Project kick-off: top-entry take-out robot

Moulding shops that run 80 to 160 t injection machines still take parts out by hand, or drop them. We want to sell them a take-out robot: a three-axis servo gantry that stands on the fixed platen, reaches into the open mould from above, takes the part, tilts it through 90 degrees and lays it on a conveyor beside the machine.

**Needs**
- Carry 5 kg, gripper included, with its centre of mass up to 100 mm in front of the tool face.
- Travel at least 1,050 mm sideways, 620 mm vertically and 400 mm along the mould's opening.
- Moves inside the mould take 3 s at most; the whole cycle 9 s.
- Repeat within 0.2 mm.
- Whatever enters the mould, gripper aside, is at most 120 mm deep along the opening.
- Stay within 2.1 m along the traverse, 1.45 m across and 1.75 m above the platen. Mass 170 kg at most.
- Mount on four M12 at 110 x 80 mm, on a flat of 250 x 150 mm.
- Run from 220 V single phase, 1.5 kW, and shop air at 6 bar. IP20, indoors, in warm air with some dust and oil.
- Speak Euromap 67. A stop button on either machine stops both. The mould must not close on the arm, even if the control software fails. The arm must not sink when power goes.
- Duty is three shifts, 300 days a year, with a part every 40 s on average, and five years to the first overhaul.

**Business**
We plan 300 a year, as a middle-priced product: cost matters, but not ahead of uptime. We are a machine builder that cuts, welds and mills metal. New tooling must pay back at that volume, so keep it little and simple. Two fitters build each robot, with hand tools and a hoist.

**Design reasoning**

**What the load asks for**

The hard cases are the reach and the clock. With the carriage fully out, about 60 kg hangs some 1.15 m from the foot, and the beam's own 48 kg or so at 0.6 m, so the foot sees about 1 kN m. Across the beam, the arm with its carriage and load (about 25 kg) at 676 mm and the crosswise beam (15 kg) at 410 mm make about 230 N m of twist. These masses are estimates until we weigh parts.

I split the cycle into moves: down 0.8 s, advance 0.75, back 0.4, up 0.8, then out 1.5, flip 0.4, down 0.8, up 0.7 and home 1.5. That is 2.75 s in the mould and 7.65 s in all.

**Standing on 110 x 80 mm**

A plain column with a bare beam is simplest, but the twist then runs through a metre of free beam. I use a 140 x 90 x 6 steel box section, whose torsion constant is about 7.0e6 mm4. Over 1.05 m, 230 N m turns it by 0.0004 rad, or 0.3 mm at the arm. So the pedestal grows a gusset that carries the beam out to x = 960, which leaves about 0.25 m free and under 0.1 mm. An open channel would twist far more.

The pedestal is two 6 mm cheeks, bent 5 mm webs, a foot and four pads, all S235, laser-cut or sawn, then welded. Welding pulls it out of true, so the foot and pads carry 2 mm to mill off afterwards. A separate 15 mm adapter takes the platen's countersunk M12s; another hole pattern then changes one plate. If the far pair of platen screws took the whole 1 kN m over 164 mm, each would hold about 3 kN. The twist adds about 1.2 kN on one side, and an emergency stop's 836 N, some 0.5 m up, another 1.3 kN. That is still easy for M12, which in class 8.8 yields near 54 kN.

**Guides and belts**

Two size 20 profile rails lie 100 mm apart on bars welded to the beam. Both seats, their shoulders and the threads are milled in one set-up. The twist puts about 1.15 kN on each of four long blocks. End wipers keep the dust out.

A ball screw would position well, but a 20 mm screw over 1.45 m whirls near 1,000 rpm, and at 20 mm lead I need about 4,000. Toothed belts it is. A belt circling the whole axis would be twice as long and stretch more, so each belt is open and clamped at both ends, and the motor sits on the carriage. Two 50 mm idlers wrap it about 230 degrees round a 38-tooth pulley. That puts 24 teeth of HTD 5M in mesh, so the largest pull, 1,194 N, is 50 N a tooth.

All three axes use a 400 W servo motor (1.27 N m, 3.8 peak) and a size 60 planetary gearhead. One drive layout then serves three times:

- Traverse, 7:1: 1.36 m/s and 279 N rated. The 1.5 s move needs 2.2 m/s2, or 130 N on 60 kg.
- Crosswise, 10:1: 0.95 m/s and 399 N. The quickest move needs 5 m/s2, or 125 N on 25 kg.
- Vertical, 5:1: 1.9 m/s and 199 N. Arm and payload weigh 127 N, and 4.4 m/s2 adds 57 N. Friction comes on top, but for such short ramps the motor's peak gives 597 N.

The gearhead is bought for 36 N m peak. The key then presses the pulley with 4.5 kN on 15 x 2 mm, or 150 N/mm2, so the pulley is 7075.

**A thin arm over the mould**

The crosswise beam is a 70 x 120 mm extrusion in 6063. With 250 N at 600 mm from its root it sags about 0.05 mm. At 300 a year we use some 325 m of it, which carries a die, and rail lands, datum ribs and a sensor slot come free.

For the arm I weigh a telescopic pair against a single stage. Two stages would save roughly 350 mm of height, but they hang a second guide and belt on the lift. The height limit allows one stage, so the arm is a single 40 x 32 mm extrusion 1,260 mm long, with its own rail and belt. It slides through two blocks on the carriage.

The thin section has a price. Fully down, the wrist is 1.07 m below the lower block. Stopping the advance at 3.4 m/s2 puts 24 N on the tip, and with I near 79,000 mm4 the bare section bends almost 2 mm before it swings back. An emergency stop from 0.95 m/s is harsher: the tip could swing some 20 mm, with about 290 N on it and 63 N/mm2 in the arm, which 6063 takes, as it yields at about 170. But the tip could strike the mould, so how gently this stop must brake has to be worked out. A deeper arm would be stiffer but heavier, and the lift has only about 15 N of its rated force in hand.

The tilt needs only two positions, so a servo is wasted on it. A 32 mm air cylinder hangs inside the wrist and turns the tool plate by a 35 mm crank. At 6 bar it pushes 482 N on a 26.5 mm lever, so 12.8 N m holds the tool upright. The load, 136 mm from the pivot and lifted at 4.4 m/s2, asks for 9.7 N m.

**Making 300 a year**

Carriage plates, drive plates, clamps and wrist pieces are milled from 6061 plate; casting patterns would not pay. Each gearhead pilot and its idler threads are cut in one set-up. Trays, hood, sheet brackets and control box are laser-cut and bent, with clinch nuts where the sheet is too thin to tap. Only the beams' end caps and the arm carriage's cover are moulded, in ABS. They open in one straight pull with 1 degree of draft, and their cross holes are drilled in a jig, so the tools need no slides.

**Cables, air and stopping**

Three closed cable chains carry power, encoder leads and tubes: one on a tray behind the traverse beam, one beside the crosswise beam, one up to the arm's head. From there a duct leads down the arm. Valves and ejector ride under the hood, which makes the air lines shorter than they would be from the control box. The control box hangs behind the gusset.

An emergency stop first brakes the traverse and the crosswise axis at full motor torque, and the lift at 7 m/s2, so that the tool doesn't tip. On the traverse 836 N stops 60 kg from full speed in about 0.1 s, and the lift takes 0.27 s; power drops only after 0.5 s. "Mould area free" needs a sensor that sees the arm up or the carriage outside, wired past the controller. The lift motor's spring brake holds 215 N against 127 N.

**Building and servicing it**

The pedestal is bolted down first, with the foot's screws dropped in through slots in the webs. Then come beam, rails, carriage plate, crosswise beam and arm carriage. Drives, arm and the wrist's body are built aside on the bench. Belts are threaded and tightened by jack screws at their clamps. Chains, cables and covers go on last, so they also come off first.

**Check against the brief**

- Payload: met at the wrist in the normal cycle, 12.8 N m against 9.7. At full motor torque, an emergency stop on the way down would ask for about 31 N m with the full 5 kg, and a heavy gripper could tip off its stop. The controller therefore holds that stop to 7 m/s2, which asks for 11.4 N m and takes 0.26 m.
- Travel: met, with 1,200, 704 and 450 mm.
- Time: the moves add up to 2.75 and 7.65 s. An advance of 0.6 s would leave 0.4 s in the mould for the arm's swing to settle. At some 7 Hz that is under three swings, too few for a metal arm to calm to 0.2 mm, so the controller ramps the advance's braking over one whole swing, which takes about 0.15 s more. Gripping the part, which none of the moves allows for, must fit in the 0.25 s then left. To be tested.
- Repeatability: to be tested. No axis has a scale, so belt stretch and gear play go unseen.
- Depth in the mould: met, about 100 mm over fittings and wires.
- Envelope: met, at about 1.90 x 1.28 m and 1.58 m high, with the crosswise motor standing out past the beam's end.
- Mass: estimated at 150 kg, to be weighed.
- Mounting: met; the foot covers 218 x 134 mm.
- Supply: met; at most two axes move at once, so two 400 W drives and 100 W of 24 V stay under 1.5 kW, and the wrist is sized at 6 bar.
- IP20: met at the control box, whose slots are 5 mm wide, under the 12.5 mm limit. Warm air with dust and oil isn't covered yet: the box's fan needs a filter, which the model lacks, and the box's heat must be worked out with it.
- Euromap 67 and stops: provided for in the wiring, to be tested with a machine. The same goes for keeping the mould open: the two sensors withhold its release even if the software fails. The pendant with our stop button and the lead to the machine plug into the control box and are still to be chosen.
- Arm held without power: met by the brake once the arm is at rest. From a full-speed descent the brake alone needs about 0.3 m to stop it, and nothing catches the arm if its belt breaks, which is a miss. The unpowered drive also shorts its motor, and the tool tips above 9 m/s2, of which the brake takes about 7; the shorting must be worked out and, if too hard, limited on this axis. The belt must be inspected at each service. A spring-closed brake on the lift rail, tripped by a slack belt alone, must catch the arm, since on lost power it would add to the motor's brake and tip the tool; how hard it may bite without tipping the tool has to be worked out. The model below has neither this rail brake nor the traverse's shock absorbers yet, and both hold up its release.
- Five years: that is about 7,800 km of traverse. I estimate 10,000 km for its guides, still to be confirmed by a sum with load, preload and the blocks' rating. The lift runs about 8,400 km; its guides, the crosswise ones, the belts, gearheads, chained cables and the wrist are to be tested.
- Assembly: hand tools and a hoist do for most of it, but bearings, bushes and clinch nuts need a press. Our shops press these in before the fitters get the parts.
- Cost: not costed, nor is the payback of two extrusion dies and three moulding tools.

One more point is open: the traverse's limit switches and buffers catch the carriage only from about 0.8 m/s, by estimate. Full speed relies on the controller's own limits, so a runaway at that speed is a miss. Shock absorbers for 55 J (60 kg at 1.36 m/s) plus the motor's push must replace these buffers, using some of the 150 mm of spare travel at the conveyor's end. At the other end the arm must still reach the middle of the mould, so there the beam must grow, within the 0.2 m that the envelope leaves. Over a stroke of 25 mm, the 836 N of the motor makes it 76 J, and the absorber pushes with 3 kN or more. A belt anchor's two M6 hold only some 2.7 kN by friction, so the stroke and a stronger footing have to be worked out first.

design.py (build123d, millimetres) builds the pieces and their assembly, and ends with product, the parts list, where each made piece names the folder of its shop programs. Part 1 of 4:

FILE: design.py
"""Top-entry take-out robot for injection moulding: three servo axes on toothed belts, and a wrist that flips by air."""

import functools
import math
from collections import Counter, defaultdict

from build123d import *


# The origin lies under the middle of the foot: x along the traverse beam, y across it, z up.
# Shared pieces are built about their own datum; one-off frame pieces about the foot, with all axes at home.

RIGHT, LEFT, BACK, FRONT, UP, DOWN = (1, 0, 0), (-1, 0, 0), (0, 1, 0), (0, -1, 0), (0, 0, 1), (0, 0, -1)
ORIGIN, CUT = [(0, 0, 0)], Mode.SUBTRACT

# Strokes
TRAVERSE_RANGE, CROSS_RANGE, LIFT_RANGE, WRIST_RANGE = (0, 1200), (-320, 130), (-704, 0), (0, 90)

# Metric screws: pitch, clearance hole, counterbore, cap head, key
PITCH = {3: 0.5, 4: 0.7, 5: 0.8, 6: 1, 8: 1.25, 10: 1.5, 12: 1.75}
CLEAR = {3: 3.4, 4: 4.5, 5: 5.5, 6: 6.6, 8: 9, 10: 11, 12: 14}
COUNTERBORE = {4: 8, 5: 10, 6: 11, 8: 15}
CAP_HEAD = {3: 5.5, 4: 7, 5: 8.5, 6: 10, 8: 13, 10: 16, 12: 18}
KEY = {3: 2.5, 4: 3, 5: 4, 6: 5, 8: 6, 10: 8, 12: 10}
THIN_NUT = {6: (10, 3, "M6"), 10: (16, 5, "M10x1.25"), 12: (18, 6, "M12x1.5")}
WASHER = {10: (10.5, 20, 2), 12: (13, 24, 2.5)}
CLINCH_HOLE, CLINCH_SHANK, CLINCH_D, CLINCH_H = 5.4, 0.9, 7.9, 2  # self-clinching nut M4
LEAD_IN, DOWEL_PRESS, DOWEL_SLIP = 0.5, -0.02, 0.05

# Mouldings: wall, draft in degrees, play at the rim, and how far the screw heads stand off the piece inside
CAP_WALL, DRAFT, CAP_PLAY, CAP_GRIP = 3, 1, 0.4, 3.3

# Profile rails: rail width, height, screw, counterbore and its depth; block height, width, length, its holes along and across, and their depth
RAIL_PITCH = 60
HG20 = dict(series="HG", block="HA", size=20, high=17.5, screw=5, sink=(9.5, 8.5), total=30, wide=44, long=92, holes=(50, 32), deep=6, kg_m=2.21, grams=390)
EG20 = dict(series="EG", block="CA", size=20, high=15.5, screw=5, sink=(9.5, 8.5), total=28, wide=42, long=69, holes=(32, 32), deep=7, kg_m=2.08, grams=240)
EG15 = dict(series="EG", block="CA", size=15, high=12.5, screw=4, sink=(7.5, 5.3), total=24, wide=34, long=57, holes=(26, 26), deep=6, kg_m=1.25, grams=150)

# Pedestal
FOOT_X, FOOT_Y, ADAPTER_T, FOOT_T, CHEEK_T, WEB_T = 109, 67, 15, 13, 6, 5
SKIM = 2  # milled off the foot and the pads after welding; these faces and the washers' seats stay bare
FOOT_TOP = ADAPTER_T + FOOT_T
PEDESTAL_TOP, HEEL_X, GUSSET_X, COLUMN_X, COLUMN_TOP = 286, -209, 1020, 68, 84
INSIDE_Y, CHEEK_TOP = FOOT_Y - CHEEK_T, PEDESTAL_TOP - 2
CHEEK = [(-FOOT_X, 1), (FOOT_X, 1), (FOOT_X, 81, 10), (GUSSET_X, 226, 8), (GUSSET_X, CHEEK_TOP), (HEEL_X, CHEEK_TOP), (HEEL_X, 235, 10), (-FOOT_X, 78, 10)]
FOOT_BOLT_X, FOOT_BOLT_Y, SCREW_WAY, DRIVER_WAY = 94, 25, 21, 14
FOOT_BOLTS = [(x, y, FOOT_TOP) for x in (-FOOT_BOLT_X, FOOT_BOLT_X) for y in (-FOOT_BOLT_Y, FOOT_BOLT_Y)]
FOOT_DOWELS = [(x, 0, ADAPTER_T) for x in (-90, 90)]
PLATEN_HOLES = [(x, y, ADAPTER_T) for x in (-55, 55) for y in (-40, 40)]
PAD_XS, PAD_W, PAD_T, PAD_BOLT_Y = (-150, 20, 500, 960), 60, 18, 20

# Traverse beam
BEAM_X, BEAM_W, BEAM_H, BEAM_WALL, BEAM_R = (-260, 1460), 140, 90, 6, 9
BEAM_Y, BEAM_TOP = BEAM_W / 2, PEDESTAL_TOP + BEAM_H
RAIL_BAR_W, RAIL_BAR_T, RAIL_BAR_SKIM, SHOULDER_H = 25, 8, 1, 3
SEAT_Z, RAIL_Y, RAIL_X = BEAM_TOP + RAIL_BAR_T - RAIL_BAR_SKIM - SHOULDER_H, 50, (-230, 1430)
TRAVERSE_HOLES = range(RAIL_X[0] + 20, RAIL_X[1], RAIL_PITCH)
BEAM_BOLTS = [(x, y, PEDESTAL_TOP + BEAM_WALL) for x in PAD_XS for y in (-PAD_BOLT_Y, PAD_BOLT_Y)]
CAP_LAP = 15
CAP_SCREWS = [(-CAP_LAP / 2, y, -CAP_GRIP) for y in (-45, 45)]
CAP_PLACES = [Pos(BEAM_X[1], 0, PEDESTAL_TOP), Pos(BEAM_X[0], 0, PEDESTAL_TOP) * Rot(0, 0, 180)]
TRAY_X, TRAY_Y, TRAY_Z, TRAY_LIP = (500, 1420), (118, 206), 256, 28
HANGER_XS, HANGER_W, HANGER_T, HANGER_TOP = (600, 985, 1375), 30, 6, 345
FLAG_T, FLAG_W, FLAG_SCREWS, FLAG_Z, SENSOR_GAP, SENSOR_L = 2, 30, [(-8, 0, 2), (8, 0, 2)], 357, 1.5, 48
FLAG_RISE, FLAG_REACH, LIMIT_REACH, OVERRUN = 27, 26, 46, 3  # a limit switch trips OVERRUN beyond the range
ZONE_FROM = 400  # from here on the arm is outside the moulding machine

# Belt drive, about the middle of its pulley: x along the travel, y away from the belt's run, z along the shaft
BELT_PITCH, BELT_W, BELT_LAND, TOOTH_R, TOOTH_AT = 5, 25, 1.5, 1.5, 2.1  # HTD 5M
TEETH, PULLEY_R, PULLEY_W, GROOVE_R = 38, 29.7, 30, 1.65
PITCH_R = TEETH * BELT_PITCH / (2 * math.pi)
IDLER_D, IDLER_FLANGE, IDLER_W, IDLER_X, IDLER_Y = 50, 54, 29, 41, -45
BELT_BACK = IDLER_D / 2 - IDLER_Y
FACE_Z, PLATE_Z, SHOULDER_Y, EAR_X, EAR_H = -30, -18, -47, 72, 20
FRAME, PILOT_D, BOLT_CIRCLE, SHAFT_D, SHAFT_END, GEARHEAD_L, MOTOR_SHAFT = 60, 50, 70, 16, 7, 95, 14  # size 60 gearhead and servo flange
MOTOR_Z, MOTOR_FLANGE, MOTOR_L, BRAKE_MOTOR_L = FACE_Z - GEARHEAD_L, 8, 112, 184
KEY_W, KEY_L, KEY_Z, WASHER_Z = 5, 20, -4, 8
BEARING_D, BEARING_BORE, BEARING_W = 26, 10, 8  # 6000
BEARING_SEAT = BEARING_D - 0.01  # M7
IDLER_RIM, IDLER_LIP, KEYWAY_TO = 1.5, 2, SHAFT_D / 2 + 2.3
AXLE_Z, AXLE_HEX, AXLE_HEX_T, AXLE_COLLAR, AXLE_RELIEF = (PLATE_Z - 11, BEARING_W + 3.5), 17, 3, 14, (7.8, 2.5)
CLIP_Z, CLIP_GROOVE, RING_GROOVE = BEARING_W + 0.1, (9.6, 1.1), (27.2, 1.3)  # DIN 471 and DIN 472
FLANGE_HOLES = [(BOLT_CIRCLE / 2 * math.cos(math.radians(a)), BOLT_CIRCLE / 2 * math.sin(math.radians(a))) for a in range(45, 360, 90)]
IDLERS = [(-IDLER_X, IDLER_Y), (IDLER_X, IDLER_Y)]
EAR_SCREWS = [(x, SHOULDER_Y + EAR_H, (FACE_Z + PLATE_Z) / 2) for x in (-EAR_X, EAR_X)]
LIFT_BLOCK_SCREWS = [(x, y, PLATE_Z) for x in (-47, 47) for y in (-8, 31)]
RATIOS = {"traverse": 7, "cross": 10, "lift": 5}
MOTOR_TORQUE, MOTOR_PEAK, MOTOR_RPM, GEAR_EFFICIENCY = 1.27, 3.8, 3000, 0.95

# Belt clamp, from its tail on the plane of the belt's back
CLAMP_L, CLAMP_W, CLAMP_T, CLAMP_TOOTH, CLAMP_CAP_T, JACK_Z, JACK_Y = 52, 42, 11, 9, 5, -8, 7
CLAMP_SCREWS = [(CLAMP_TOOTH + BELT_PITCH * k, y, CLAMP_CAP_T) for k in (0.5, 7.5) for y in (-17, 17)]
CLAMP_GROOVE, BELT_STANDOFF = (3.2, 2.3), 13
BUFFER_D, BUFFER_L = 16, 22
STOP_L, STOP_W, STOP_H, STOP_BUFFER = 45, 32, 44, 37
STOP_SCREWS = [(x, 0, STOP_L) for x in (-22, -36)]

# Traverse carriage and hood
PLATE_X, PLATE_Y, PLATE_T, BLOCK_SCREW_SINK = (-180, 137), (-73, 239), 15, 6.5
PLATE_UNDER = SEAT_Z + HG20["total"]
PLATE_TOP = PLATE_UNDER + PLATE_T
TRAVERSE_BLOCKS = [Pos(x, y, SEAT_Z) * Rot(0, 0, turn) for y in (-RAIL_Y, RAIL_Y) for x, turn in ((-110, 180), (84, 0))]
TRAVERSE_BELT_Y, TRAVERSE_DRIVE_X, ANCHOR_XS, ANCHOR_L, ANCHOR_H = -3, 40, (-209, 1396), 36, 50
TRAVERSE_BELT_Z = PLATE_TOP - SHOULDER_Y - BELT_BACK
LEDGE_L, LEDGE_PLAY, LEDGE_RELIEF = 60, 0.2, 8.5  # the clamp slides on the anchor's ledge, which keeps it from tipping
ANCHOR_SCREWS, ANCHOR_BUFFER = [(-12, y, ANCHOR_H) for y in (-17, 17)], (0, 0, PLATE_UNDER + PLATE_T / 2 - BEAM_TOP)
TRAVERSE_SENSORS = LIMIT_SENSOR, ZONE_SENSOR = [(-30, 106, PLATE_TOP), (-8, 86, PLATE_TOP)]
HOOD_T, WALL_T, HOOD_X, HOOD_TOP, HOOD_BEVEL, HOOD_LIP = 1.5, 2, (-143, 139), 707, (34, 579), 20
HOOD_Y = (PLATE_Y[0] - WALL_T, PLATE_Y[1] + WALL_T)
BAR_L, BAR_W, BAR_H, BAR_SCREW_Z = 99, 12, 25, 15
HOOD_BARS = [Pos(21.5, PLATE_Y[0], PLATE_TOP), Pos(-75.5, PLATE_Y[1], PLATE_TOP) * Rot(0, 0, 180)]
BAR_FEET, BAR_SCREWS = [(x, BAR_W / 2, BAR_H) for x in (-25, 25)], [(x, 0, BAR_SCREW_Z) for x in (-39.5, 39.5)]
CABLE_GATE_Y, CHAIN_Y, CHAIN_MOUNT_T = (128, 196), 162, 4

# Crosswise beam
CROSS_X, CROSS_Y, CROSS_H = (-165, -95), (-955, 130), 120
CROSS_TOP, CROSS_WEB_Z = PLATE_TOP + CROSS_H, PLATE_TOP + CROSS_H / 2
SIDE_RAIL_Z, TOP_RAIL_X, CROSS_RAIL_Y, SLOT_Z, CROSS_BELT_X = 445, -110, (-953, -76), 525, -148
CROSS_HOLES = range(CROSS_RAIL_Y[0] + 30, CROSS_RAIL_Y[1], RAIL_PITCH)
RIB_W, RIB_H, LAND_W = 3, 2, 20  # each rail's seat is milled from an extruded land, whose edge stays as its datum rib
SIDE_RIB_Z, TOP_RIB_X = SIDE_RAIL_Z - EG15["size"] / 2, TOP_RAIL_X + EG15["size"] / 2
CROSS_PORTS = [(x, CROSS_Y[0], CROSS_WEB_Z) for x in (-145, -119)]
BRACKET_X, BRACKET_T = -43, 14
BRACKET_SCREWS = [(CROSS_X[1] + BRACKET_T, y, z) for y in (-40, 28, 96) for z in (456, 503)]
BRACKET_FEET = [(-58, y, PLATE_TOP + BRACKET_T) for y in (-12, 10, 102)]
BRACKET_DOWELS = [(-58, y, PLATE_TOP) for y in (-40, 55)]
BRACKET_FACE_SCREWS = [(-51, PLATE_Y[0], z) for z in (444, 532)]
ROOT_SCREWS = [(x, 108, PLATE_UNDER) for x in (-146, -118)]
CROSS_ANCHOR_YS, CROSS_ANCHOR_L, CROSS_ANCHOR_H = (-888, 12), 28, 16
CROSS_ANCHOR_SCREWS = [(x, 0, CROSS_ANCHOR_H) for x in (-7, -21)]
CROSS_FLAG_Y, CROSS_FLAG_T, CROSS_FLAG_SINK = -543, 10, 5
CROSS_CHAIN_X, CROSS_TRAY_Z, CROSS_TRAY_Y = -200, 444, (-953, 100)
CROSS_TRAY_SCREWS = [(CROSS_X[0], y, 464) for y in range(-920, 100, 245)]
NOSE_Y, NOSE_PANEL, NOSE_SCREWS = -1005, (12, 1.2), [(x, -969, PLATE_TOP + 0.2) for x in (-146, -114)]

# Arm carriage
SADDLE_X = (CROSS_X[1] + EG15["total"], CROSS_X[1] + EG15["total"] + 20)
SADDLE_Y, SADDLE_Z, SADDLE_STEP = (-528, -285), (424, 691), (-459, 513, 578)
CROSS_BLOCK_YS, LIFT_BLOCK_ZS = (-428, -315), (465, 650)
DECK_Z = (CROSS_TOP + EG15["total"], CROSS_TOP + EG15["total"] + 12)
DRIVE_Z, LIFT_DRIVE_Z, CROSS_DRIVE_Y, DECK_FRONT, DECK_REAR = DECK_Z[1] - SHOULDER_Y, 620, -325, -460, -230
DECK_SCREWS = [(SADDLE_X[1], y, sum(DECK_Z) / 2) for y in (-425, -390, -350, -295)]
SHELF_Z, SHELF_X, SHELF_Y, SHELF_T = 680, -228, (-478, -285), 3
SHELF_SCREWS = [(SADDLE_X[0], y, 666) for y in (-462, -400, -305)]
COVER_X, COVER_BACK, COVER_R, COVER_RECESS = 48, -383, 9, 3
COVER_SIDE_SCREWS = [(COVER_X, -406, z) for z in (444, 558, 671)]
COVER_FRONT_SCREWS = [(-63, SADDLE_Y[0], 636), (-63, SADDLE_STEP[0], 478)]
STAY_SCREWS = [(SADDLE_X[1], -440, z) for z in (490, 535)]
CROSS_SENSOR = (SADDLE_X[1], -298, 508)
LIFT_SENSORS = LIFT_HOME_SENSOR, LIFT_LIMIT_SENSOR = [(SADDLE_X[1], -310, 540), (SADDLE_X[1], -326, 558)]  # each in a lane of its own
LIFT_FLAG_L, FLAG_LAP = 70, 5  # a flag's edge laps its sensor's axis by FLAG_LAP
STRIKER_X, STRIKER_Y, CROSS_STOP_Z = CROSS_X[0] - STOP_BUFFER, -252, 525  # the buffers stand above the chain's bow
STRIKER_SCREWS, STRIKER_SENSOR = [(STRIKER_X, STRIKER_Y + y, DECK_Z[1]) for y in (-11, 11)], (STRIKER_X + STOP_W / 2, STRIKER_Y, 530)
FILTER_AT = (-100, DECK_FRONT, sum(DECK_Z) / 2)

# Arm
ARM_W, ARM_D, ARM_Y, ARM_Z = 40, 32, -356, (307, 1567)
ARM_LEFT = SADDLE_X[1] + EG20["total"]
ARM_X, ARM_RIGHT, ARM_FRONT, ARM_BACK = ARM_LEFT + ARM_W / 2, ARM_LEFT + ARM_W, ARM_Y - ARM_D / 2, ARM_Y + ARM_D / 2
ARM_PORTS = [(ARM_X + x, ARM_Y + y) for x in (-14.5, 14.5) for y in (-10.5, 10.5)]
LIFT_RAIL_Z, LIFT_BELT_Y = (380, 1460), ARM_FRONT - BELT_STANDOFF
LIFT_HOLES = range(LIFT_RAIL_Z[0] + 30, LIFT_RAIL_Z[1], RAIL_PITCH)
LIFT_JACKS = [(ARM_X + x, LIFT_BELT_Y - JACK_Z) for x in (-JACK_Y, JACK_Y)]
ARM_FOOT_T, ARM_HEAD_T = 12, 8
DUCT_W, DUCT_D, DUCT_WALL, DUCT_Z, DUCT_Y = 25, 16, 1.5, (372, 1215), -354
DUCT_SCREWS = [(ARM_RIGHT, DUCT_Y, z) for z in (400, 660, 1190)]
HEAD_SCREWS = [(ARM_RIGHT, -357, z) for z in (1280, 1365, 1400, 1436)]
LIFT_CHAIN_Y = -310

# Wrist
WRIST_W, WRIST_Y, WRIST_WALL, WRIST_CHEEK, WRIST_NECK = 60, (-378, -339), 4, 8, -352
WRIST_TOP, WRIST_IN, WRIST_RIGHT = ARM_Z[0] - ARM_FOOT_T, WRIST_W / 2 - WRIST_CHEEK, ARM_X + WRIST_W / 2
WRIST_HEAD_H, HEAD_PLAY, CLEVIS_Y, CLEVIS_SLOT = 32, 0.1, -351, (-366, 287)
HEAD_BOLTS = [(ARM_X, y, CLEVIS_SLOT[1]) for y in (-359.5, -346.5)]
WRIST_FRONT_SCREWS = [(ARM_X + x, WRIST_Y[0], 276) for x in (-7, 7)]
HEAD_SIDE_SCREWS = [(-366, 286), (-346, 286)]
PIVOT, CRANK, PLAY = (-363, 62), (28, -21), 0.2  # the crank pin lies behind and below the pivot
CRANK_PIN = (PIVOT[0] + CRANK[0], PIVOT[1] + CRANK[1])
FLIP_FACE, FLIP_BACK, FLIP_Z, FLIP_SLOT = -26, 38, (-31, 14), 13
TOOL_W, TOOL_H, TOOL_T, TOOL_Z, TOOL_SQUARE, TOOL_CROSS = 66, 57, 10, 55, 40, 15
STOP_BAR_Z, STOP_BAR_D, STOP_HEAD = (109, 121), 32, 8
STOP_BAR_SCREWS = [(ARM_X + x, WRIST_NECK, sum(STOP_BAR_Z) / 2) for x in (-26, 26)]
AIR_BLOCK_Y, AIR_BLOCK_Z, AIR_BLOCK_T, AIR_OUTLET_ZS, GALLERY_YS = (-384, -352), (172, 228), 16, (182, 200, 218), (-366.5, -377.5)
AIR_BLOCK_SCREWS = [(WRIST_RIGHT, -358.5, z) for z in (191, 209)]
TOOL_SOCKET_AT = (ARM_X - WRIST_W / 2, -360, 195)

# Round air cylinder with a clevis tongue, its rod right out; lengths count from the clevis pin
BORE, STROKE, ROD_D, BAR = 32, 50, 12, 6
TONGUE_W, TONGUE_R, CYLINDER_D, CYLINDER_FLAT, COVER_L, BARREL, NOSE_D, NOSE_END = 20, 12, 37.5, 17.25, 16, (15, 129), 26, 142
PORTS, REEDS, PORT_D, PORT_PITCH = (23, 121), (47, 97), 9.7, 0.907  # G1/8
ROD_THREAD, EYE_AT, EYE_W, EYE_R, EYE_TOP = (204.5, 224), 233, 16, 9, 22
CLEVIS_PIN = (CLEVIS_Y, CRANK_PIN[1] + math.sqrt(EYE_AT**2 - (CRANK_PIN[0] - CLEVIS_Y) ** 2))

# Control box
BOX_X, BOX_Y, BOX_Z, BOX_T, BOX_SEAM, BOX_LIP = (-20, 475), (82, 268), (54, 245), 2, 425, 18
BOX_BOLTS = [(48, 218), (220, 218), (400, 218), (45, 135), (385, 175)]
BOX_WALL = BOX_Y[0] + BOX_T
LID_SCREWS = [(x, BOX_Y[1], z) for x in (5, 205, 405) for z in (BOX_Z[0] + 11, BOX_Z[1] - 11)]
END_SCREWS = [((436, BOX_Y[0], 99), FRONT), ((436, BOX_Y[0], 200), FRONT), ((436, 230, BOX_Z[1]), UP), ((436, 230, BOX_Z[0]), DOWN)]
MACHINE_PLUG, ROUND_PLUGS = (116, 86), {"Conveyor socket": (157, 86), "Pendant socket": (194, 86), "Mains inlet": (231, 86)}
ISOLATOR_AT, ISOLATOR_NECK, ISOLATOR_L = (215, 140), 22, 48
SERVO_XS, SERVO_Z, SERVO_SIZE, SERVO_SOCKET_YS = (195, 245, 295), 150, (40, 120, 135), (145, 180)
ENTRY_AT, ENTRY_SIZE = (262, 162, BOX_Z[1]), (190, 70)
FAN_AT, FAN_SIZE, FAN_H, FAN_HOLES = (270, 200, BOX_Z[0] + BOX_T), 80, 15, 71.5
GLAND_AT, STUD_L = (BOX_X[0], 228, 222), 12
EARTH_STUDS = {"Control box": [(160, BOX_WALL, 100), (160, BOX_WALL, 78)], "Box lid": [(120, BOX_Y[1], 160)], "Box end": [(BOX_X[1] - BOX_T, 150, 190)]}
FRAME_EARTH = (175, FOOT_Y, 268)
RELAY_BOARD, IO_BOARD, BOARD_T, BOARD_EDGE, STANDOFF_H = (170, 70), (140, 80), 1.6, 5, 10
BOARD_POSTS = {RELAY_BOARD: (-73, -23, 23, 73), IO_BOARD: (-65, 0, 65)}

# Closed cable chains: pitch, width, height and number of links; the covers butt when straight, and at the bend in degrees
CHAINS = {"traverse": (50, 76, 35, 18), "cross": (40, 52, 30, 18), "lift": (32, 36, 22, 30)}
CHAIN_FREE_PINS = {"traverse": (0, 4, 13), "cross": (0, 4, 18), "lift": (0, 30, 6)}  # these find their own angle; the last closes the chain
CHAIN_BENDS, CHAIN_BACK_BEND = {"traverse": 40, "cross": 30, "lift": 30}, 0.1
CHAIN_PLATE, CHAIN_BAR, CHAIN_TAIL = 2, 2, 44
CHAIN_SCREW_XS, CABLE_CLAMP_X, CABLE_CLAMP_FOOT = (26, 38), (13, 21), 1


# ---------------------------------------------------------------- features

PLANES = {"x": (Plane.YZ, 1, RIGHT), "y": (Plane.XZ, -1, BACK), "z": (Plane.XY, 1, UP)}


def round_corner(before, corner, after):
    """A sharp corner's point, or the three points of its arc."""
    at, r = Vector(*corner[:2]), corner[2] if len(corner) > 2 else 0
    if not r:
        return [at]
    a, b = ((Vector(*q[:2]) - at).normalized() for q in (before, after))
    half = math.radians(a.get_angle(b)) / 2
    return [at + a * (r / math.tan(half)), at + (a + b).normalized() * (r / math.sin(half) - r), at + b * (r / math.tan(half))]


def prism(axis, corners, a, b, mode=Mode.ADD, draft=0):
    """An outline of corners (u, v) or (u, v, radius), extruded along the axis from a to b."""
    plane, sign, way = PLANES[axis]
    with BuildSketch(plane.offset(sign * min(a, b))) as sketch:
        with BuildLine():
            arcs = [round_corner(*three) for three in zip(corners[-1:] + corners, corners, corners[1:] + corners[:1])]
            for arc, following in zip(arcs, arcs[1:] + arcs[:1]):
                if len(arc) == 3:
                    ThreePointArc(*arc)
                if (arc[-1] - following[0]).length > 1e-6:
                    Line(arc[-1], following[0])
        make_face()
    return extrude(sketch.sketch, abs(b - a), dir=way, taper=draft, mode=mode)


def rectangle(us, vs, r=0):
    return [(us[0], vs[0], r), (us[1], vs[0], r), (us[1], vs[1], r), (us[0], vs[1], r)]


def about(middle, size):
    return (middle - size / 2, middle + size / 2)


def block(xs, ys, zs, mode=Mode.ADD):
    with Locations((sum(xs) / 2, sum(ys) / 2, sum(zs) / 2)):
        Box(abs(xs[1] - xs[0]), abs(ys[1] - ys[0]), abs(zs[1] - zs[0]), mode=mode)


def rods(axis, centres, d, a, b, mode=Mode.ADD, sides=0):
    """Round bars, or hexagons d across flats, along the axis."""
    plane, sign, way = PLANES[axis]
    with BuildSketch(plane.offset(sign * min(a, b))) as sketch:
        with Locations(*centres):
            RegularPolygon(d / 2, sides, major_radius=False) if sides else Circle(d / 2)
    extrude(sketch.sketch, abs(b - a), dir=way, mode=mode)


def rod(d, a, b, mode=Mode.ADD, sides=0):
    rods("z", [(0, 0)], d, a, b, mode, sides)


def turned(profile, mode=Mode.ADD):
    """A profile of (radius, z), revolved about z."""
    with BuildSketch(Plane.XZ) as sketch:
        Polygon(*profile, align=None)
    revolve(sketch.sketch, Axis.Z, mode=mode)


def hole(points, out, d, depth, blind=False, tap=0, ream=False, sink=None, cone=0):
    """Holes into the face that looks toward out. tap: the pitch; sink: a counterbore (d, depth); cone: a countersink's d."""
    core, end = d - tap - 0.2 * ream * blind, depth + (3 * tap + 2 * ream) * blind
    mouth = [(sink[0] / 2, 0), (sink[0] / 2, -sink[1]), (d / 2, -sink[1])] if sink else [(max(cone, d) / 2, 0), (d / 2, (d - cone) / 2)][: 1 + bool(cone)]
    floor = [(core / 2, -depth), (core / 2, -end)] if (tap or ream) and blind else []
    point = core / 2 * math.tan(math.radians(20)) * blind
    with BuildPart(mode=Mode.PRIVATE) as cutter:
        turned([(0, 0), *mouth, (d / 2, -depth), *floor, (0, -end - point)])
    add([place * cutter.part for place in spots(points, out)], mode=CUT)


def tapped(points, out, size, depth, blind=False, pitch=0):
    hole(points, out, size, depth, blind, tap=pitch or PITCH[size])


def cleared(points, out, size, depth, sunk=0):
    hole(points, out, CLEAR[size], depth, sink=(COUNTERBORE[size], sunk) if sunk else None)


def reamed(points, out, d, depth, blind=False):
    hole(points, out, d, depth, blind, ream=True, cone=d + 2 * LEAD_IN)


def clinch_holes(sheet):
    t, seats = CLINCH_SEATS[sheet]
    for points, out in seats:
        hole(points, out, CLINCH_HOLE, t)


def folded(axis, line, t, a, b, r=0):
    """Sheet t thick along a middle line of corners, bent to the inside radius r."""
    r, line, sides = r or t, [Vector(*p) for p in line], ([], [])
    ways = [(q - p).normalized() for p, q in zip(line, line[1:])]
    for p, before, after in zip(line, ways[:1] + ways, ways + ways[-1:]):
        mitre, turn = Vector(-before.Y - after.Y, before.X + after.X) / (1 + before.dot(after)), before.cross(after).Z
        for side, sign in zip(sides, (1, -1)):
            q = p + mitre * (sign * t / 2)
            side.append((q.X, q.Y, 0 if abs(turn) < 1e-6 else r if turn * sign > 0 else r + t))
    prism(axis, sides[0] + sides[1][::-1], a, b)


def flange(a, b, out, up, t, height):
    """A flange bent square from the edge a-b of a sheet's inner face; height is measured from that face."""
    a, b, out, up = map(Vector, (a, b, out, up))
    with BuildSketch(Plane(a, out, out.cross(up))) as sketch:
        with Locations((0, t)):
            Circle(2 * t)
            Circle(t, mode=CUT)
            Rectangle(2 * t, 2 * t, align=(Align.MIN, Align.MAX), mode=Mode.INTERSECT)
        with Locations((t, t)):
            Rectangle(t, height - t, align=Align.MIN)
    extrude(sketch.sketch, (b - a).length, dir=(b - a).normalized())


def spots(points, out=UP):
    return [Location(Plane(p, z_dir=out)) for p in points]


def frame(at, x, z):
    return Location(Plane(at, x, z))


def moved(points, way, by):
    return [tuple(Vector(p) + Vector(way) * by) for p in points]


def placed(places, points):
    return [tuple((place * Pos(p)).position) for place in places for p in points]


def facing(place, way=UP):
    return tuple(round(v, 6) + 0 for v in (place * Pos(way)).position - place.position)


# ---------------------------------------------------------------- parts list

PIECES = {}
ALUMINIUM, EXTRUDED, STEEL, SHEET = "aluminium 6061-T6", "aluminium 6063-T6", "mild steel S235", "steel DC01"
PAINT, PLASTIC, ANODISED, BLACK, ZINC = "#dcdcdc paint", "#dcdcdc plastic", "anodised aluminium", "blackened steel", "zinc steel"


def listed(shape, name, **entry):
    shape.label = name
    PIECES[name] = entry
    return shape


def made(name, material, finish, **more):
    def wrap(make):
        return functools.cache(functools.wraps(make)(lambda: listed(make(), name, folder=make.__name__[5:], material=material, finish=finish, **more)))

    return wrap


def bought(name, sold_as, material, finish, grams, **more):
    def wrap(make):
        return functools.cache(functools.wraps(make)(lambda: listed(make(), name, bought=sold_as, material=material, finish=finish, grams=grams, **more)))

    return wrap


def thread(male, d, start, end, pitch=0):
    return {"male": male, "d": d, "pitch": pitch or PITCH[d], "from": list(start), "to": list(end)}


# ---------------------------------------------------------------- where shared pieces go

DRIVES = {
    "traverse": (frame((TRAVERSE_DRIVE_X, TRAVERSE_BELT_Y, PLATE_TOP - SHOULDER_Y), RIGHT, FRONT), "traverse carriage"),
    "cross": (frame((CROSS_BELT_X, CROSS_DRIVE_Y, DRIVE_Z), BACK, RIGHT), "arm carriage"),
    "lift": (frame((ARM_X, LIFT_BELT_Y - BELT_BACK, LIFT_DRIVE_Z), UP, RIGHT), "arm carriage"),
}
MOTORS = {axis: place * Pos(0, 0, MOTOR_Z) * Rot(0, 0, 180 * (axis == "lift")) for axis, (place, _) in DRIVES.items()}


def clamp_pair(fixed, way, back, span):
    """The fixed clamp and, a whole number of teeth away, the one that tensions; and the teeth between them."""
    teeth = int((span - 2 * CLAMP_TOOTH - 3) // BELT_PITCH)
    first = frame(fixed, way, back)
    return [first, first * Pos(teeth * BELT_PITCH + 2 * CLAMP_TOOTH, 0, 0) * Rot(0, 0, 180)], teeth + 1


BELTS = {
    "traverse": clamp_pair((ANCHOR_XS[0], TRAVERSE_BELT_Y, TRAVERSE_BELT_Z), RIGHT, UP, ANCHOR_XS[1] - ANCHOR_XS[0]),
    "cross": clamp_pair((CROSS_BELT_X, CROSS_ANCHOR_YS[1], CROSS_TOP + BELT_STANDOFF), FRONT, UP, CROSS_ANCHOR_YS[1] - CROSS_ANCHOR_YS[0]),
    "lift": clamp_pair((ARM_X, LIFT_BELT_Y, ARM_Z[0]), UP, FRONT, ARM_Z[1] - ARM_Z[0]),
}
ANCHORS = [frame((x, TRAVERSE_BELT_Y, BEAM_TOP), way, UP) for x, way in zip(ANCHOR_XS, (RIGHT, LEFT))]
CROSS_ANCHORS = [frame((CROSS_BELT_X, y, CROSS_TOP), way, UP) for y, way in zip(CROSS_ANCHOR_YS[::-1], (FRONT, BACK))]
ANCHOR_JACKS = [(-ANCHOR_L, y, TRAVERSE_BELT_Z + JACK_Z - BEAM_TOP) for y in (-JACK_Y, JACK_Y)]
CROSS_JACKS = [(-CROSS_ANCHOR_L, y, BELT_STANDOFF + JACK_Z) for y in (-JACK_Y, JACK_Y)]
SIDE_BLOCKS = [frame((CROSS_X[1], y, SIDE_RAIL_Z), BACK, RIGHT) for y in CROSS_BLOCK_YS]
TOP_BLOCKS = [frame((TOP_RAIL_X, y, CROSS_TOP), BACK, UP) for y in CROSS_BLOCK_YS]
LIFT_BLOCKS = [frame((ARM_LEFT, ARM_Y, z), UP, LEFT) for z in LIFT_BLOCK_ZS]
CROSS_STOPS = [frame((CROSS_X[0], y, CROSS_STOP_Z), way, LEFT) for y, way in ((-624, BACK), (-70, FRONT))]
LIFT_STOPS = [frame((ARM_LEFT, ARM_Y, z), way, LEFT) for z, way in ((358, UP), (1474, DOWN))]


def beyond(sensor, stroke, length=FLAG_W):
    """The middles of the two flags that a sensor meets just past the ends of its stroke."""
    return [sensor + end + side * (OVERRUN + length / 2) for end, side in zip(stroke, (-1, 1))]


# Each home or zone flag has one edge in the stroke, and the limit flags a sensor of their own
TRAVERSE_LIMITS = [frame((x, BEAM_Y, FLAG_Z), LEFT, BACK) for x in beyond(LIMIT_SENSOR[0], TRAVERSE_RANGE)]
ZONE_L = TRAVERSE_LIMITS[1].position.X - FLAG_W / 2 - 1 - ZONE_FROM
ZONE_FLAG, ZONE_SCREWS = frame((ZONE_FROM + ZONE_L / 2, BEAM_Y, FLAG_Z), LEFT, BACK), [(x, 0, FLAG_T) for x in range(-360, 361, 240)]
CROSS_LIMITS = [(CROSS_X[0], y, 520) for y in beyond(STRIKER_Y, CROSS_RANGE)]
LIFT_FLAGS = [frame((ARM_LEFT + FLAG_RISE, ARM_BACK, z), DOWN, BACK) for z in beyond(LIFT_LIMIT_SENSOR[2], (0, -LIFT_RANGE[0]), LIFT_FLAG_L)]
RAIL_BARS = [Pos(sum(RAIL_X) / 2, y, SEAT_Z) * Rot(0, 0, 180 * (y < 0)) for y in (-RAIL_Y, RAIL_Y)]
CYLINDER_AT = frame((ARM_X, *CLEVIS_PIN), RIGHT, (0, CLEVIS_PIN[0] - CRANK_PIN[0], CLEVIS_PIN[1] - CRANK_PIN[1]))
HANGER_SCREWS, HANGER_TRAY_SCREWS = [(0, BEAM_Y, z) for z in (305, 333)], [(0, y, TRAY_Z) for y in (CHAIN_Y - 20, CHAIN_Y + 20)]
HANGERS = [Pos(x, 0, 0) for x in HANGER_XS]
IO_BOARD_AT = frame((-58, PLATE_Y[1] - STANDOFF_H, 630), RIGHT, FRONT)
RELAY_BOARD_AT = frame((385, BOX_WALL + STANDOFF_H, 149), UP, BACK)


def block_holes(places, rail, above=0):
    along, across = rail["holes"]
    return placed(places, [(x, y, rail["total"] + above) for x in about(0, along) for y in about(0, across)])


def board_holes(size, z=0):
    return [(x, y, z) for x in BOARD_POSTS[size] for y in about(0, size[1] - 2 * BOARD_EDGE)]


# Bought housings: where each stands, and its width, length and height
UNIT_FOOT, UNIT_EAR = 3, 6
UNITS = {
    "Power supply": ([frame((15, BOX_WALL, SERVO_Z), LEFT, BACK)], (45, 120, 110)),
    "Circuit breaker": ([frame((70, BOX_WALL, 119), LEFT, BACK)], (36, 60, 75)),
    "Contactor": ([frame((122, BOX_WALL, 119), LEFT, BACK)], (45, 60, 85)),
    "Safety relay": ([frame((160, BOX_WALL, 168), LEFT, BACK)], (23, 90, 115)),
    "Mains filter": ([frame((96, BOX_WALL, 190), UP, BACK)], (50, 75, 40)),
    "Servo drive": ([frame((x, BOX_WALL, SERVO_Z), LEFT, BACK) for x in SERVO_XS], SERVO_SIZE),
    "Motion controller": ([frame((333, BOX_WALL, SERVO_Z), LEFT, BACK)], (26, 120, 120)),
    "Braking resistor": ([frame((110, 232, BOX_Z[0] + BOX_T), FRONT, UP)], (26, 130, 18)),
    "Filter regulator": ([frame((BOX_X[0], 190, 150), FRONT, LEFT)], (40, 110, 50)),
    "Valve manifold": ([frame((-50, 180, PLATE_TOP), RIGHT, UP)], (58, 66, 48)),
    "Vacuum ejector": ([frame((118, 75, PLATE_TOP), RIGHT, UP)], (22, 50, 55)),
    "Sensor box": ([frame((-96, -385, SHELF_Z), RIGHT, UP)], (28, 80, 22)),
    "Tool socket": ([frame(TOOL_SOCKET_AT, FRONT, LEFT)], (22, 50, 14)),
}


def unit_feet(*names, above=0):
    return [p for name in names for p in placed(UNITS[name][0], [(0, y * (UNITS[name][1][1] / 2 + UNIT_EAR), above) for y in (-1, 1)])]


# ---------------------------------------------------------------- the lie of the cable chains

# Each chain starts at a pin on its carriage; x of that frame leads along the chain, and it bends toward -z.
CHAIN_STARTS = {
    "traverse": frame((HOOD_X[1] + CHAIN_TAIL + 2, CHAIN_Y, PLATE_UNDER + CHAINS["traverse"][2] / 2), RIGHT, UP),
    "cross": frame((CROSS_CHAIN_X, SHELF_Y[0] - 12, SHELF_Z + CHAINS["cross"][2] / 2), FRONT, UP),
    "lift": frame((-134, LIFT_CHAIN_Y, 750), UP, LEFT),
}
CHAIN_DROPS = {
    "traverse": PLATE_UNDER - TRAY_Z - BOX_T,
    "cross": SHELF_Z - CROSS_TRAY_Z,
    "lift": ARM_RIGHT - CHAINS["lift"][2] / 2 - CHAIN_STARTS["lift"].position.X,
}
CHAIN_REACH = {"traverse": 566, "cross": -46, "lift": 690}  # how far along the start's x the far pin lies at home
SAG_R, SAG_ANGLE, SAG_RUN = 150, 22, 185


def chain_pins(axis, travel=0):
    """The pins (x, z) of a chain at that travel of its axis: a straight, the crosswise chain's sag, the bend, and a straight back."""
    pitch, _, _, links = CHAINS[axis]
    reach = CHAIN_REACH[axis] + (-travel if axis == "traverse" else travel)
    share = min(1, max(0, 1 - travel / CROSS_RANGE[0])) * (axis == "cross")
    sag, slope = math.radians(SAG_ANGLE) * math.sqrt(share), SAG_RUN * share
    r = (CHAIN_DROPS[axis] - SAG_R * (1 - math.cos(sag)) - slope * math.sin(sag)) / (1 + math.cos(sag))

    def point(s, run):
        first, down = min(max(s - run, 0) / SAG_R, sag), min(max(s - run - SAG_R * sag, 0), slope)
        rest = max(s - run - SAG_R * sag - slope, 0)
        second = min(rest / r, math.pi - sag)
        x = min(s, run) + SAG_R * math.sin(first) + down * math.cos(sag) + r * (math.sin(sag + second) - math.sin(sag)) - (rest - r * second)
        return x, -SAG_R * (1 - math.cos(first)) - down * math.sin(sag) - r * (math.cos(sag) - math.cos(sag + second))

    def walk(run):
        pins, s = [(0, 0)], 0
        for _ in range(links):
            step = pitch
            for _ in range(5):
                step *= pitch / math.dist(point(s + step, run), pins[-1])
            s += step
            pins.append(point(s, run))
        return pins

    run = max(reach, 0)
    for _ in range(12):
        run += (reach - walk(run)[-1][0]) / 2
    return walk(run)


def chain_headings(axis, travel=0):
    pins = chain_pins(axis, travel)
    return [math.degrees(math.atan2(abs(b[1] - a[1]), b[0] - a[0])) for a, b in zip(pins, pins[1:])]


def chain_places(axis):
    """Each link, and last the end bracket."""
    return [CHAIN_STARTS[axis] * Pos(x, 0, z) * Rot(0, heading, 0) for (x, z), heading in zip(chain_pins(axis), chain_headings(axis) + [180])]


def chain_screws(axis, end, inside=False):
    """The screws of the first or the last bracket: under its floor, or inside on the cable clamp's foot."""
    side = 1 if end or axis == "lift" else -1
    z = side * (CHAINS[axis][2] / 2 - (CHAIN_BAR + CABLE_CLAMP_FOOT) * inside)
    return placed([chain_places(axis)[-1] if end else CHAIN_STARTS[axis]], [(x if end else -x, 0, z) for x in CHAIN_SCREW_XS])


# ---------------------------------------------------------------- pedestal and traverse beam


@made("Front cheek", STEEL, PAINT)
def make_front_cheek():
    with BuildPart() as p:
        prism("y", CHEEK, -FOOT_Y, -INSIDE_Y)
    return p.part


@made("Rear cheek", STEEL, PAINT)
def make_rear_cheek():
    with BuildPart() as p:
        prism("y", CHEEK, INSIDE_Y, FOOT_Y)
        tapped([(x, FOOT_Y, z) for x, z in BOX_BOLTS] + [FRAME_EARTH], BACK, 6, CHEEK_T)
    return p.part


@made("Foot plate", STEEL, PAINT)
def make_foot_plate():
    with BuildPart() as p:
        block((-FOOT_X, FOOT_X), (-INSIDE_Y, INSIDE_Y), (ADAPTER_T - SKIM, FOOT_TOP))
        block((-FOOT_X, FOOT_X), about(0, 2 * INSIDE_Y - 6), (0, ADAPTER_T), CUT)  # the adapter's seat
        cleared(moved(FOOT_BOLTS, DOWN, FOOT_T), DOWN, 12, FOOT_T)
        reamed(FOOT_DOWELS, DOWN, 10 + DOWEL_SLIP, FOOT_T)
    return p.part


@made("Platen adapter", STEEL, PAINT)
def make_platen_adapter():
    with BuildPart() as p:
        prism("z", rectangle(about(0, 2 * FOOT_X), about(0, 2 * INSIDE_Y - 8), 3), 0, ADAPTER_T)  # drilled to suit the platen
        hole(PLATEN_HOLES, UP, CLEAR[12], ADAPTER_T, cone=27)  # platen face: four M12 at 110 x 80
        tapped(moved(FOOT_BOLTS, DOWN, FOOT_T), UP, 12, ADAPTER_T)
        reamed(FOOT_DOWELS, UP, 10 + DOWEL_PRESS, ADAPTER_T)
    return p.part


def web(side, tip):
    """A web up from the foot and out to its tip, with two slots through which the foot's screws drop in"""
    knee = (side * COLUMN_X, COLUMN_TOP)
    slope = math.atan2(tip[1] - COLUMN_TOP, abs(tip[0]) - COLUMN_X)
    over_screws = (side * FOOT_BOLT_X, 0, COLUMN_TOP + (FOOT_BOLT_X - COLUMN_X) * math.tan(slope))
    folded("y", [(knee[0], FOOT_TOP), knee, tip, (tip[0], CHEEK_TOP)], WEB_T, -INSIDE_Y, INSIDE_Y, 6)
    with BuildSketch(Plane(over_screws, BACK, (-side * math.sin(slope), 0, math.cos(slope)))) as slots:
        with Locations((-FOOT_BOLT_Y, 0), (FOOT_BOLT_Y, 0)):
            SlotOverall(math.ceil((SCREW_WAY + WEB_T * math.sin(slope)) / math.cos(slope)), SCREW_WAY, rotation=90)
    extrude(slots.sketch, WEB_T, both=True, mode=CUT)


@made("Gusset web", STEEL, PAINT)
def make_gusset_web():
    tip = GUSSET_X - WEB_T
    with BuildPart() as p:
        web(1, (tip, 235))
        prism("x", rectangle((-16, 16), (266, 277), 3), tip - WEB_T, tip + WEB_T, CUT)  # vent
    return p.part


@made("Heel web", STEEL, PAINT)
def make_heel_web():
    with BuildPart() as p:
        web(-1, (HEEL_X + WEB_T, 240))
    return p.part


@made("Beam pad", STEEL, PAINT)
def make_beam_pad():
    with BuildPart() as p:
        block(about(0, PAD_W), (-INSIDE_Y, INSIDE_Y), (-PAD_T, 0))
        tapped([(0, y, 0) for y in (-PAD_BOLT_Y, PAD_BOLT_Y)], UP, 10, PAD_T)
    return p.part


@made("Traverse beam", STEEL, PAINT)
def make_traverse_beam():
    with BuildPart() as p:
        prism("x", rectangle(about(0, BEAM_W), (PEDESTAL_TOP, BEAM_TOP), BEAM_R), *BEAM_X)
        prism("x", rectangle(about(0, BEAM_W - 2 * BEAM_WALL), (PEDESTAL_TOP + BEAM_WALL, BEAM_TOP - BEAM_WALL), BEAM_R - BEAM_WALL), *BEAM_X, CUT)
        tapped([(x, y, BEAM_TOP) for y in (-RAIL_Y, RAIL_Y) for x in TRAVERSE_HOLES], UP, 5, BEAM_WALL)
        tapped(moved(placed(ANCHORS, ANCHOR_SCREWS), DOWN, ANCHOR_H), UP, 6, BEAM_WALL)
        hole([(x, y, BEAM_TOP) for x, y, _ in BEAM_BOLTS], UP, WASHER[10][1] + 2, BEAM_WALL)  # way in for the pedestal's screws
        for z, out in ((BEAM_TOP, UP), (PEDESTAL_TOP, DOWN)):  # a driver's way down to the foot's screws
            hole([(x, y, z) for x, y, _ in FOOT_BOLTS], out, DRIVER_WAY, BEAM_WALL)
        cleared(moved(BEAM_BOLTS, DOWN, BEAM_WALL), DOWN, 10, BEAM_WALL)
        tapped([(x, y, PEDESTAL_TOP) for x, y, _ in placed(CAP_PLACES, CAP_SCREWS)], DOWN, 4, BEAM_WALL)
        tapped(placed(HANGERS, HANGER_SCREWS), BACK, 6, BEAM_WALL)
        tapped(moved(placed(TRAVERSE_LIMITS, FLAG_SCREWS) + placed([ZONE_FLAG], ZONE_SCREWS), FRONT, FLAG_T), BACK, 4, BEAM_WALL)
    return p.part


@made("Rail bar", STEEL, PAINT)
def make_rail_bar():
    half, under, length = HG20["size"] / 2, BEAM_TOP - SEAT_Z, about(0, RAIL_X[1] - RAIL_X[0])
    with BuildPart() as p:
        block(length, (half - RAIL_BAR_W, half), (under, SHOULDER_H))
        block(length, (-half, half), (0, SHOULDER_H), CUT)  # the rail's seat and datum shoulder
        tapped([(x - sum(RAIL_X) / 2, 0, 0) for x in TRAVERSE_HOLES], UP, 5, -under)
    return p.part


def beam_cap_skin(wall=0):
    """The cap as a solid, that far inside its outer face."""
    side, under, top, tip, chin, nose = BEAM_Y + CAP_PLAY + CAP_WALL, -CAP_WALL - CAP_PLAY, 115, 62, 24, 38
    with BuildPart(mode=Mode.PRIVATE) as p:
        prism("x", rectangle(about(0, 2 * (side - wall)), (under + wall, top - wall), BEAM_R + CAP_WALL - wall), -CAP_LAP, tip, draft=DRAFT)
        prism("y", [(-2 * CAP_LAP, under + wall), (chin - wall, under + wall, 8 - wall), (tip - wall, top - 14, 12 - wall), (tip - 22, top - wall, 25 - wall), (-2 * CAP_LAP, top - wall)], -side, side, Mode.INTERSECT)
        half = [(-2 * CAP_LAP, side + 1 - wall), (chin - wall / 2, side + 1 - wall), (tip + 1 - wall, nose - wall / 2)]
        prism("z", half + [(x, -y) for x, y in half[::-1]], under, top, Mode.INTERSECT)
    return p.part


@made("Beam cap", "ABS", PLASTIC)
def make_beam_cap():
    with BuildPart() as p:
        add(beam_cap_skin())
        add(beam_cap_skin(CAP_WALL), mode=CUT)
        cleared(CAP_SCREWS, DOWN, 4, CAP_GRIP)
    return p.part


@made("Tray hanger", STEEL, PAINT)
def make_tray_hanger():
    with BuildPart() as p:
        y, z = BEAM_Y + HANGER_T / 2, TRAY_Z - HANGER_T / 2
        folded("x", [(y, HANGER_TOP), (y, z), (TRAY_Y[1], z)], HANGER_T, *about(0, HANGER_W), 8)
        cleared(moved(HANGER_SCREWS, BACK, HANGER_T), BACK, 6, HANGER_T)
        tapped(HANGER_TRAY_SCREWS, UP, 3, HANGER_T)
    return p.part


@made("Traverse tray", SHEET, PAINT)
def make_traverse_tray():
    floor, rim = TRAY_Z + BOX_T, TRAY_Z + TRAY_LIP
    with BuildPart() as p:
        near, far = TRAY_Y[0] + BOX_T / 2, TRAY_Y[1] - BOX_T / 2
        folded("x", [(near, rim), (near, floor - BOX_T / 2), (far, floor - BOX_T / 2), (far, rim)], BOX_T, *TRAY_X)
        prism("y", [(TRAY_X[1], rim), (TRAY_X[1], rim - 14), (TRAY_X[1] - 14, rim)], *TRAY_Y, CUT)
        hole(moved(placed(HANGERS, HANGER_TRAY_SCREWS), UP, BOX_T), UP, CLEAR[3], BOX_T, cone=6.8)
        clinch_holes("Traverse tray")
    return p.part


def flag(length, reach, holes):
    """An angle whose free leg passes under a proximity sensor"""
    with BuildPart() as p:
        folded("x", [(-8, FLAG_T / 2), (FLAG_RISE - FLAG_T / 2, FLAG_T / 2), (FLAG_RISE - FLAG_T / 2, reach)], FLAG_T, *about(0, length))
        cleared(holes, UP, 4, FLAG_T)
    return p.part


@made("Sensor flag", SHEET, ZINC)
def make_sensor_flag():
    return flag(LIFT_FLAG_L, LIFT_HOME_SENSOR[1] + FLAG_LAP - ARM_BACK, FLAG_SCREWS)


@made("Lift limit flag", SHEET, ZINC)
def make_lift_limit_flag():
    return flag(LIFT_FLAG_L, LIFT_LIMIT_SENSOR[1] + FLAG_LAP - ARM_BACK, FLAG_SCREWS)


@made("Limit flag", SHEET, ZINC)
def make_limit_flag():
    return flag(FLAG_W, LIMIT_REACH, FLAG_SCREWS)


@made("Zone flag", SHEET, ZINC)
def make_zone_flag():
    return flag(ZONE_L, FLAG_REACH, ZONE_SCREWS)


# ---------------------------------------------------------------- belt drives and their anchors


@made("Belt anchor", ALUMINIUM, ANODISED)
def make_belt_anchor():
    ledge = TRAVERSE_BELT_Z - BELT_LAND - CLAMP_T - LEDGE_PLAY - BEAM_TOP
    with BuildPart() as p:
        prism("y", [(0, 0), (0, ANCHOR_H), (-20, ANCHOR_H), (-ANCHOR_L, ANCHOR_H - 13), (-ANCHOR_L, 0)], -25, 25)
        block((0, LEDGE_L), about(0, CLAMP_W), (0, ledge))
        rods("y", [(LEDGE_RELIEF, ledge)], 2 * LEDGE_RELIEF, *about(0, CLAMP_W), CUT)  # leaves the corner free for the clamp's tail
        cleared(ANCHOR_SCREWS, UP, 6, ANCHOR_H, 7)
        cleared(ANCHOR_JACKS, LEFT, 5, ANCHOR_L, 6)
        tapped([ANCHOR_BUFFER], RIGHT, 6, 12, True)
    return p.part


@made("Cross anchor", ALUMINIUM, ANODISED)
def make_cross_anchor():
    with BuildPart() as p:
        block((-CROSS_ANCHOR_L, 0), (-15, 15), (0, CROSS_ANCHOR_H))
        cleared(CROSS_ANCHOR_SCREWS, UP, 5, CROSS_ANCHOR_H, 5.5)
        cleared(CROSS_JACKS, LEFT, 5, CROSS_ANCHOR_L)
    return p.part


@made("Belt clamp", ALUMINIUM, ANODISED)
def make_belt_clamp():
    with BuildPart() as p:
        block((0, CLAMP_L), about(0, CLAMP_W), (-BELT_LAND - CLAMP_T, -BELT_LAND))
        for x in range(CLAMP_TOOTH, CLAMP_L, BELT_PITCH):  # grooves for HTD 5M teeth
            prism("z", rectangle(about(x, CLAMP_GROOVE[0]), about(0, BELT_W + CLAMP_GROOVE[0]), CLAMP_GROOVE[0] / 2), -BELT_LAND - CLAMP_GROOVE[1], 0, CUT)
        tapped([(x, y, -BELT_LAND) for x, y, _ in CLAMP_SCREWS], UP, 5, CLAMP_T)
        tapped([(0, y, JACK_Z) for y in (-JACK_Y, JACK_Y)], LEFT, 5, 14, True)
    return p.part

@made("Clamp cap", STEEL, ZINC)
def make_clamp_cap():
    with BuildPart() as p:
        prism("z", rectangle((CLAMP_TOOTH - 5, CLAMP_L + 2), about(0, CLAMP_W + 5), 3), 0, CLAMP_CAP_T)
        hole(CLAMP_SCREWS, UP, CLEAR[5], CLAMP_CAP_T, cone=11.2)
    return p.part


def gearhead_seat():
    """Size 60 gearhead face: 50 H7 pilot, four M5 on a 70 circle."""
    hole([(0, 0, PLATE_Z)], UP, PILOT_D, PLATE_Z - FACE_Z, ream=True)
    cleared([(x, y, PLATE_Z) for x, y in FLANGE_HOLES], UP, 5, PLATE_Z - FACE_Z, 5.5)


@made("Drive plate", ALUMINIUM, ANODISED)
def make_drive_plate():
    half = [(54, -63, 3), (54, SHOULDER_Y, 4), (EAR_X + 10, SHOULDER_Y), (EAR_X + 10, SHOULDER_Y + EAR_H, 2), (62, SHOULDER_Y + EAR_H, 5), (36, 36, 6)]
    with BuildPart() as p:
        prism("z", half + [(-x, *rest) for x, *rest in half[::-1]], FACE_Z, PLATE_Z)
        gearhead_seat()
        tapped([(x, y, PLATE_Z) for x, y in IDLERS], UP, 10, PLATE_Z - FACE_Z)
        cleared(EAR_SCREWS, BACK, 6, EAR_H)
    return p.part


@made("Lift drive block", ALUMINIUM, ANODISED)
def make_lift_drive_block():
    under = SADDLE_X[1] - ARM_X
    with BuildPart() as p:
        prism("z", rectangle((-57, 57), (-63, 41), 6), under, PLATE_Z)
        prism("z", rectangle(about(0, FRAME + 2), about(0, FRAME + 2), 6), under, FACE_Z, CUT)
        gearhead_seat()
        tapped([(x, y, PLATE_Z) for x, y in IDLERS], UP, 10, 15, True)
        cleared(LIFT_BLOCK_SCREWS, UP, 6, PLATE_Z - under, 7)
    return p.part


@made("Pulley", "aluminium 7075-T6", "aluminium")
def make_pulley():
    with BuildPart() as p:
        with BuildSketch(Plane.XY.offset(-PULLEY_W / 2)) as teeth:  # HTD 38-5M toothed bar
            Circle(PULLEY_R)
            with PolarLocations(PULLEY_R + BELT_LAND - TOOTH_AT, TEETH):
                Circle(GROOVE_R, mode=CUT)
                Rectangle(GROOVE_R, 2 * GROOVE_R, align=(Align.MIN, Align.CENTER), mode=CUT)
        extrude(teeth.sketch, PULLEY_W)
        hole([(0, 0, PULLEY_W / 2)], UP, SHAFT_D, PULLEY_W, ream=True, sink=(26, PULLEY_W / 2 - WASHER_Z))
        block((0, KEYWAY_TO), about(0, KEY_W), about(0, PULLEY_W), CUT)  # keyway, DIN 6885
    return p.part


@made("Pulley washer", STEEL, ZINC)
def make_pulley_washer():
    with BuildPart() as p:
        rod(24, 0, 3)
        rod(CLEAR[5], 0, 3, CUT)
    return p.part


@made("Idler", ALUMINIUM, "aluminium")
def make_idler():
    end, tread, seat, rim = IDLER_W / 2, IDLER_D / 2, BEARING_SEAT / 2, IDLER_FLANGE / 2
    with BuildPart() as p:
        turned([(seat - IDLER_LIP, -end), (rim, -end), (rim, IDLER_RIM - end), (tread, IDLER_RIM - end), (tread, end - IDLER_RIM), (rim, end - IDLER_RIM), (rim, end),
                (seat + LEAD_IN, end), (seat, end - LEAD_IN), (seat, -BEARING_W), (seat - IDLER_LIP, -BEARING_W)])
        rod(RING_GROOVE[0], CLIP_Z, CLIP_Z + RING_GROOVE[1], CUT)
    return p.part


@made("Idler axle", "free-cutting steel 11SMnPb30", BLACK, threads=[thread(True, 10, (0, 0, PLATE_Z - AXLE_RELIEF[1]), (0, 0, AXLE_Z[0]))])
def make_idler_axle():
    (tail, end), r, collar = AXLE_Z, BEARING_BORE / 2, AXLE_COLLAR / 2
    with BuildPart() as p:
        turned([(0, tail), (r - 1, tail), (r, tail + 1), (r, PLATE_Z), (collar, PLATE_Z), (collar, -BEARING_W), (r, -BEARING_W), (r, end - LEAD_IN), (r - LEAD_IN, end), (0, end)])
        for (d, wide), z in ((AXLE_RELIEF, PLATE_Z - AXLE_RELIEF[1]), (CLIP_GROOVE, CLIP_Z)):
            turned(rectangle((d / 2, r), (z, z + wide)), CUT)
        rod(AXLE_HEX, PLATE_Z, PLATE_Z + AXLE_HEX_T, sides=6)
    return p.part


@made("Stop block", ALUMINIUM, ANODISED)
def make_stop_block():
    with BuildPart() as p:
        prism("y", [(0, 0), (0, STOP_L), (-STOP_H, STOP_L), (-STOP_H, 0)], *about(0, STOP_W))
        cleared(STOP_SCREWS, UP, 5, STOP_L, 8)
        tapped([(0, 0, STOP_BUFFER)], RIGHT, 6, 11, True)
    return p.part


# ---------------------------------------------------------------- traverse carriage


def drive_window(axis):
    """The opening that a drive's idlers reach through, as corners in x and y; the drive plate lies against its narrow wall."""
    plate, idlers = EAR_X - 9, IDLER_X + IDLER_FLANGE / 2 + 4
    half = [(plate, FACE_Z, 5), (plate, PLATE_Z + 1, 2), (idlers, PLATE_Z + 1, 5), (idlers, -PLATE_Z, 5)]
    return [(*placed([DRIVES[axis][0]], [(side * x, 0, z)])[0][:2], r) for side in (1, -1) for x, z, r in half[::side]]


def ear_holes(axis):
    return moved(placed([DRIVES[axis][0]], EAR_SCREWS), DOWN, EAR_H)


def chain_plate_screws():
    return [(x, y, PLATE_UNDER) for x in (95, 122) for y in (CABLE_GATE_Y[0] - 12, CABLE_GATE_Y[1] + 12)]


@made("Carriage plate", ALUMINIUM, ANODISED, threads=[thread(False, 8, q, (*q[:2], PLATE_UNDER), 1) for q in TRAVERSE_SENSORS])
def make_carriage_plate():
    (x0, x1), (y0, y1), gate = PLATE_X, PLATE_Y, 76
    with BuildPart() as p:
        prism("z", [(x0, y0, 4), (x1, y0), (x1, CABLE_GATE_Y[0]), (gate, CABLE_GATE_Y[0], 10), (gate, CABLE_GATE_Y[1], 10), (x1, CABLE_GATE_Y[1]), (x1, y1), (x0, y1, 4)], PLATE_UNDER, PLATE_TOP)
        prism("z", drive_window("traverse"), PLATE_UNDER, PLATE_TOP, CUT)
        cleared(block_holes(TRAVERSE_BLOCKS, HG20, PLATE_T), UP, 5, PLATE_T, BLOCK_SCREW_SINK)
        tapped(ear_holes("traverse"), UP, 6, PLATE_T)
        tapped(moved(BRACKET_FEET, DOWN, BRACKET_T), UP, 8, PLATE_T)
        reamed(BRACKET_DOWELS, UP, 6 + DOWEL_PRESS, PLATE_T)
        cleared(moved(ROOT_SCREWS, UP, PLATE_T), UP, 8, PLATE_T)
        tapped(moved(placed(HOOD_BARS, BAR_FEET), DOWN, BAR_H), UP, 5, PLATE_T)
        tapped(moved(chain_plate_screws(), UP, PLATE_T), UP, 5, PLATE_T)
        tapped(unit_feet("Valve manifold", "Vacuum ejector"), UP, 4, PLATE_T)
        tapped(TRAVERSE_SENSORS, UP, 8, PLATE_T, pitch=1)
        tapped([(x1, TRAVERSE_BELT_Y, PLATE_UNDER + PLATE_T / 2)], RIGHT, 6, 12, True)
    return p.part
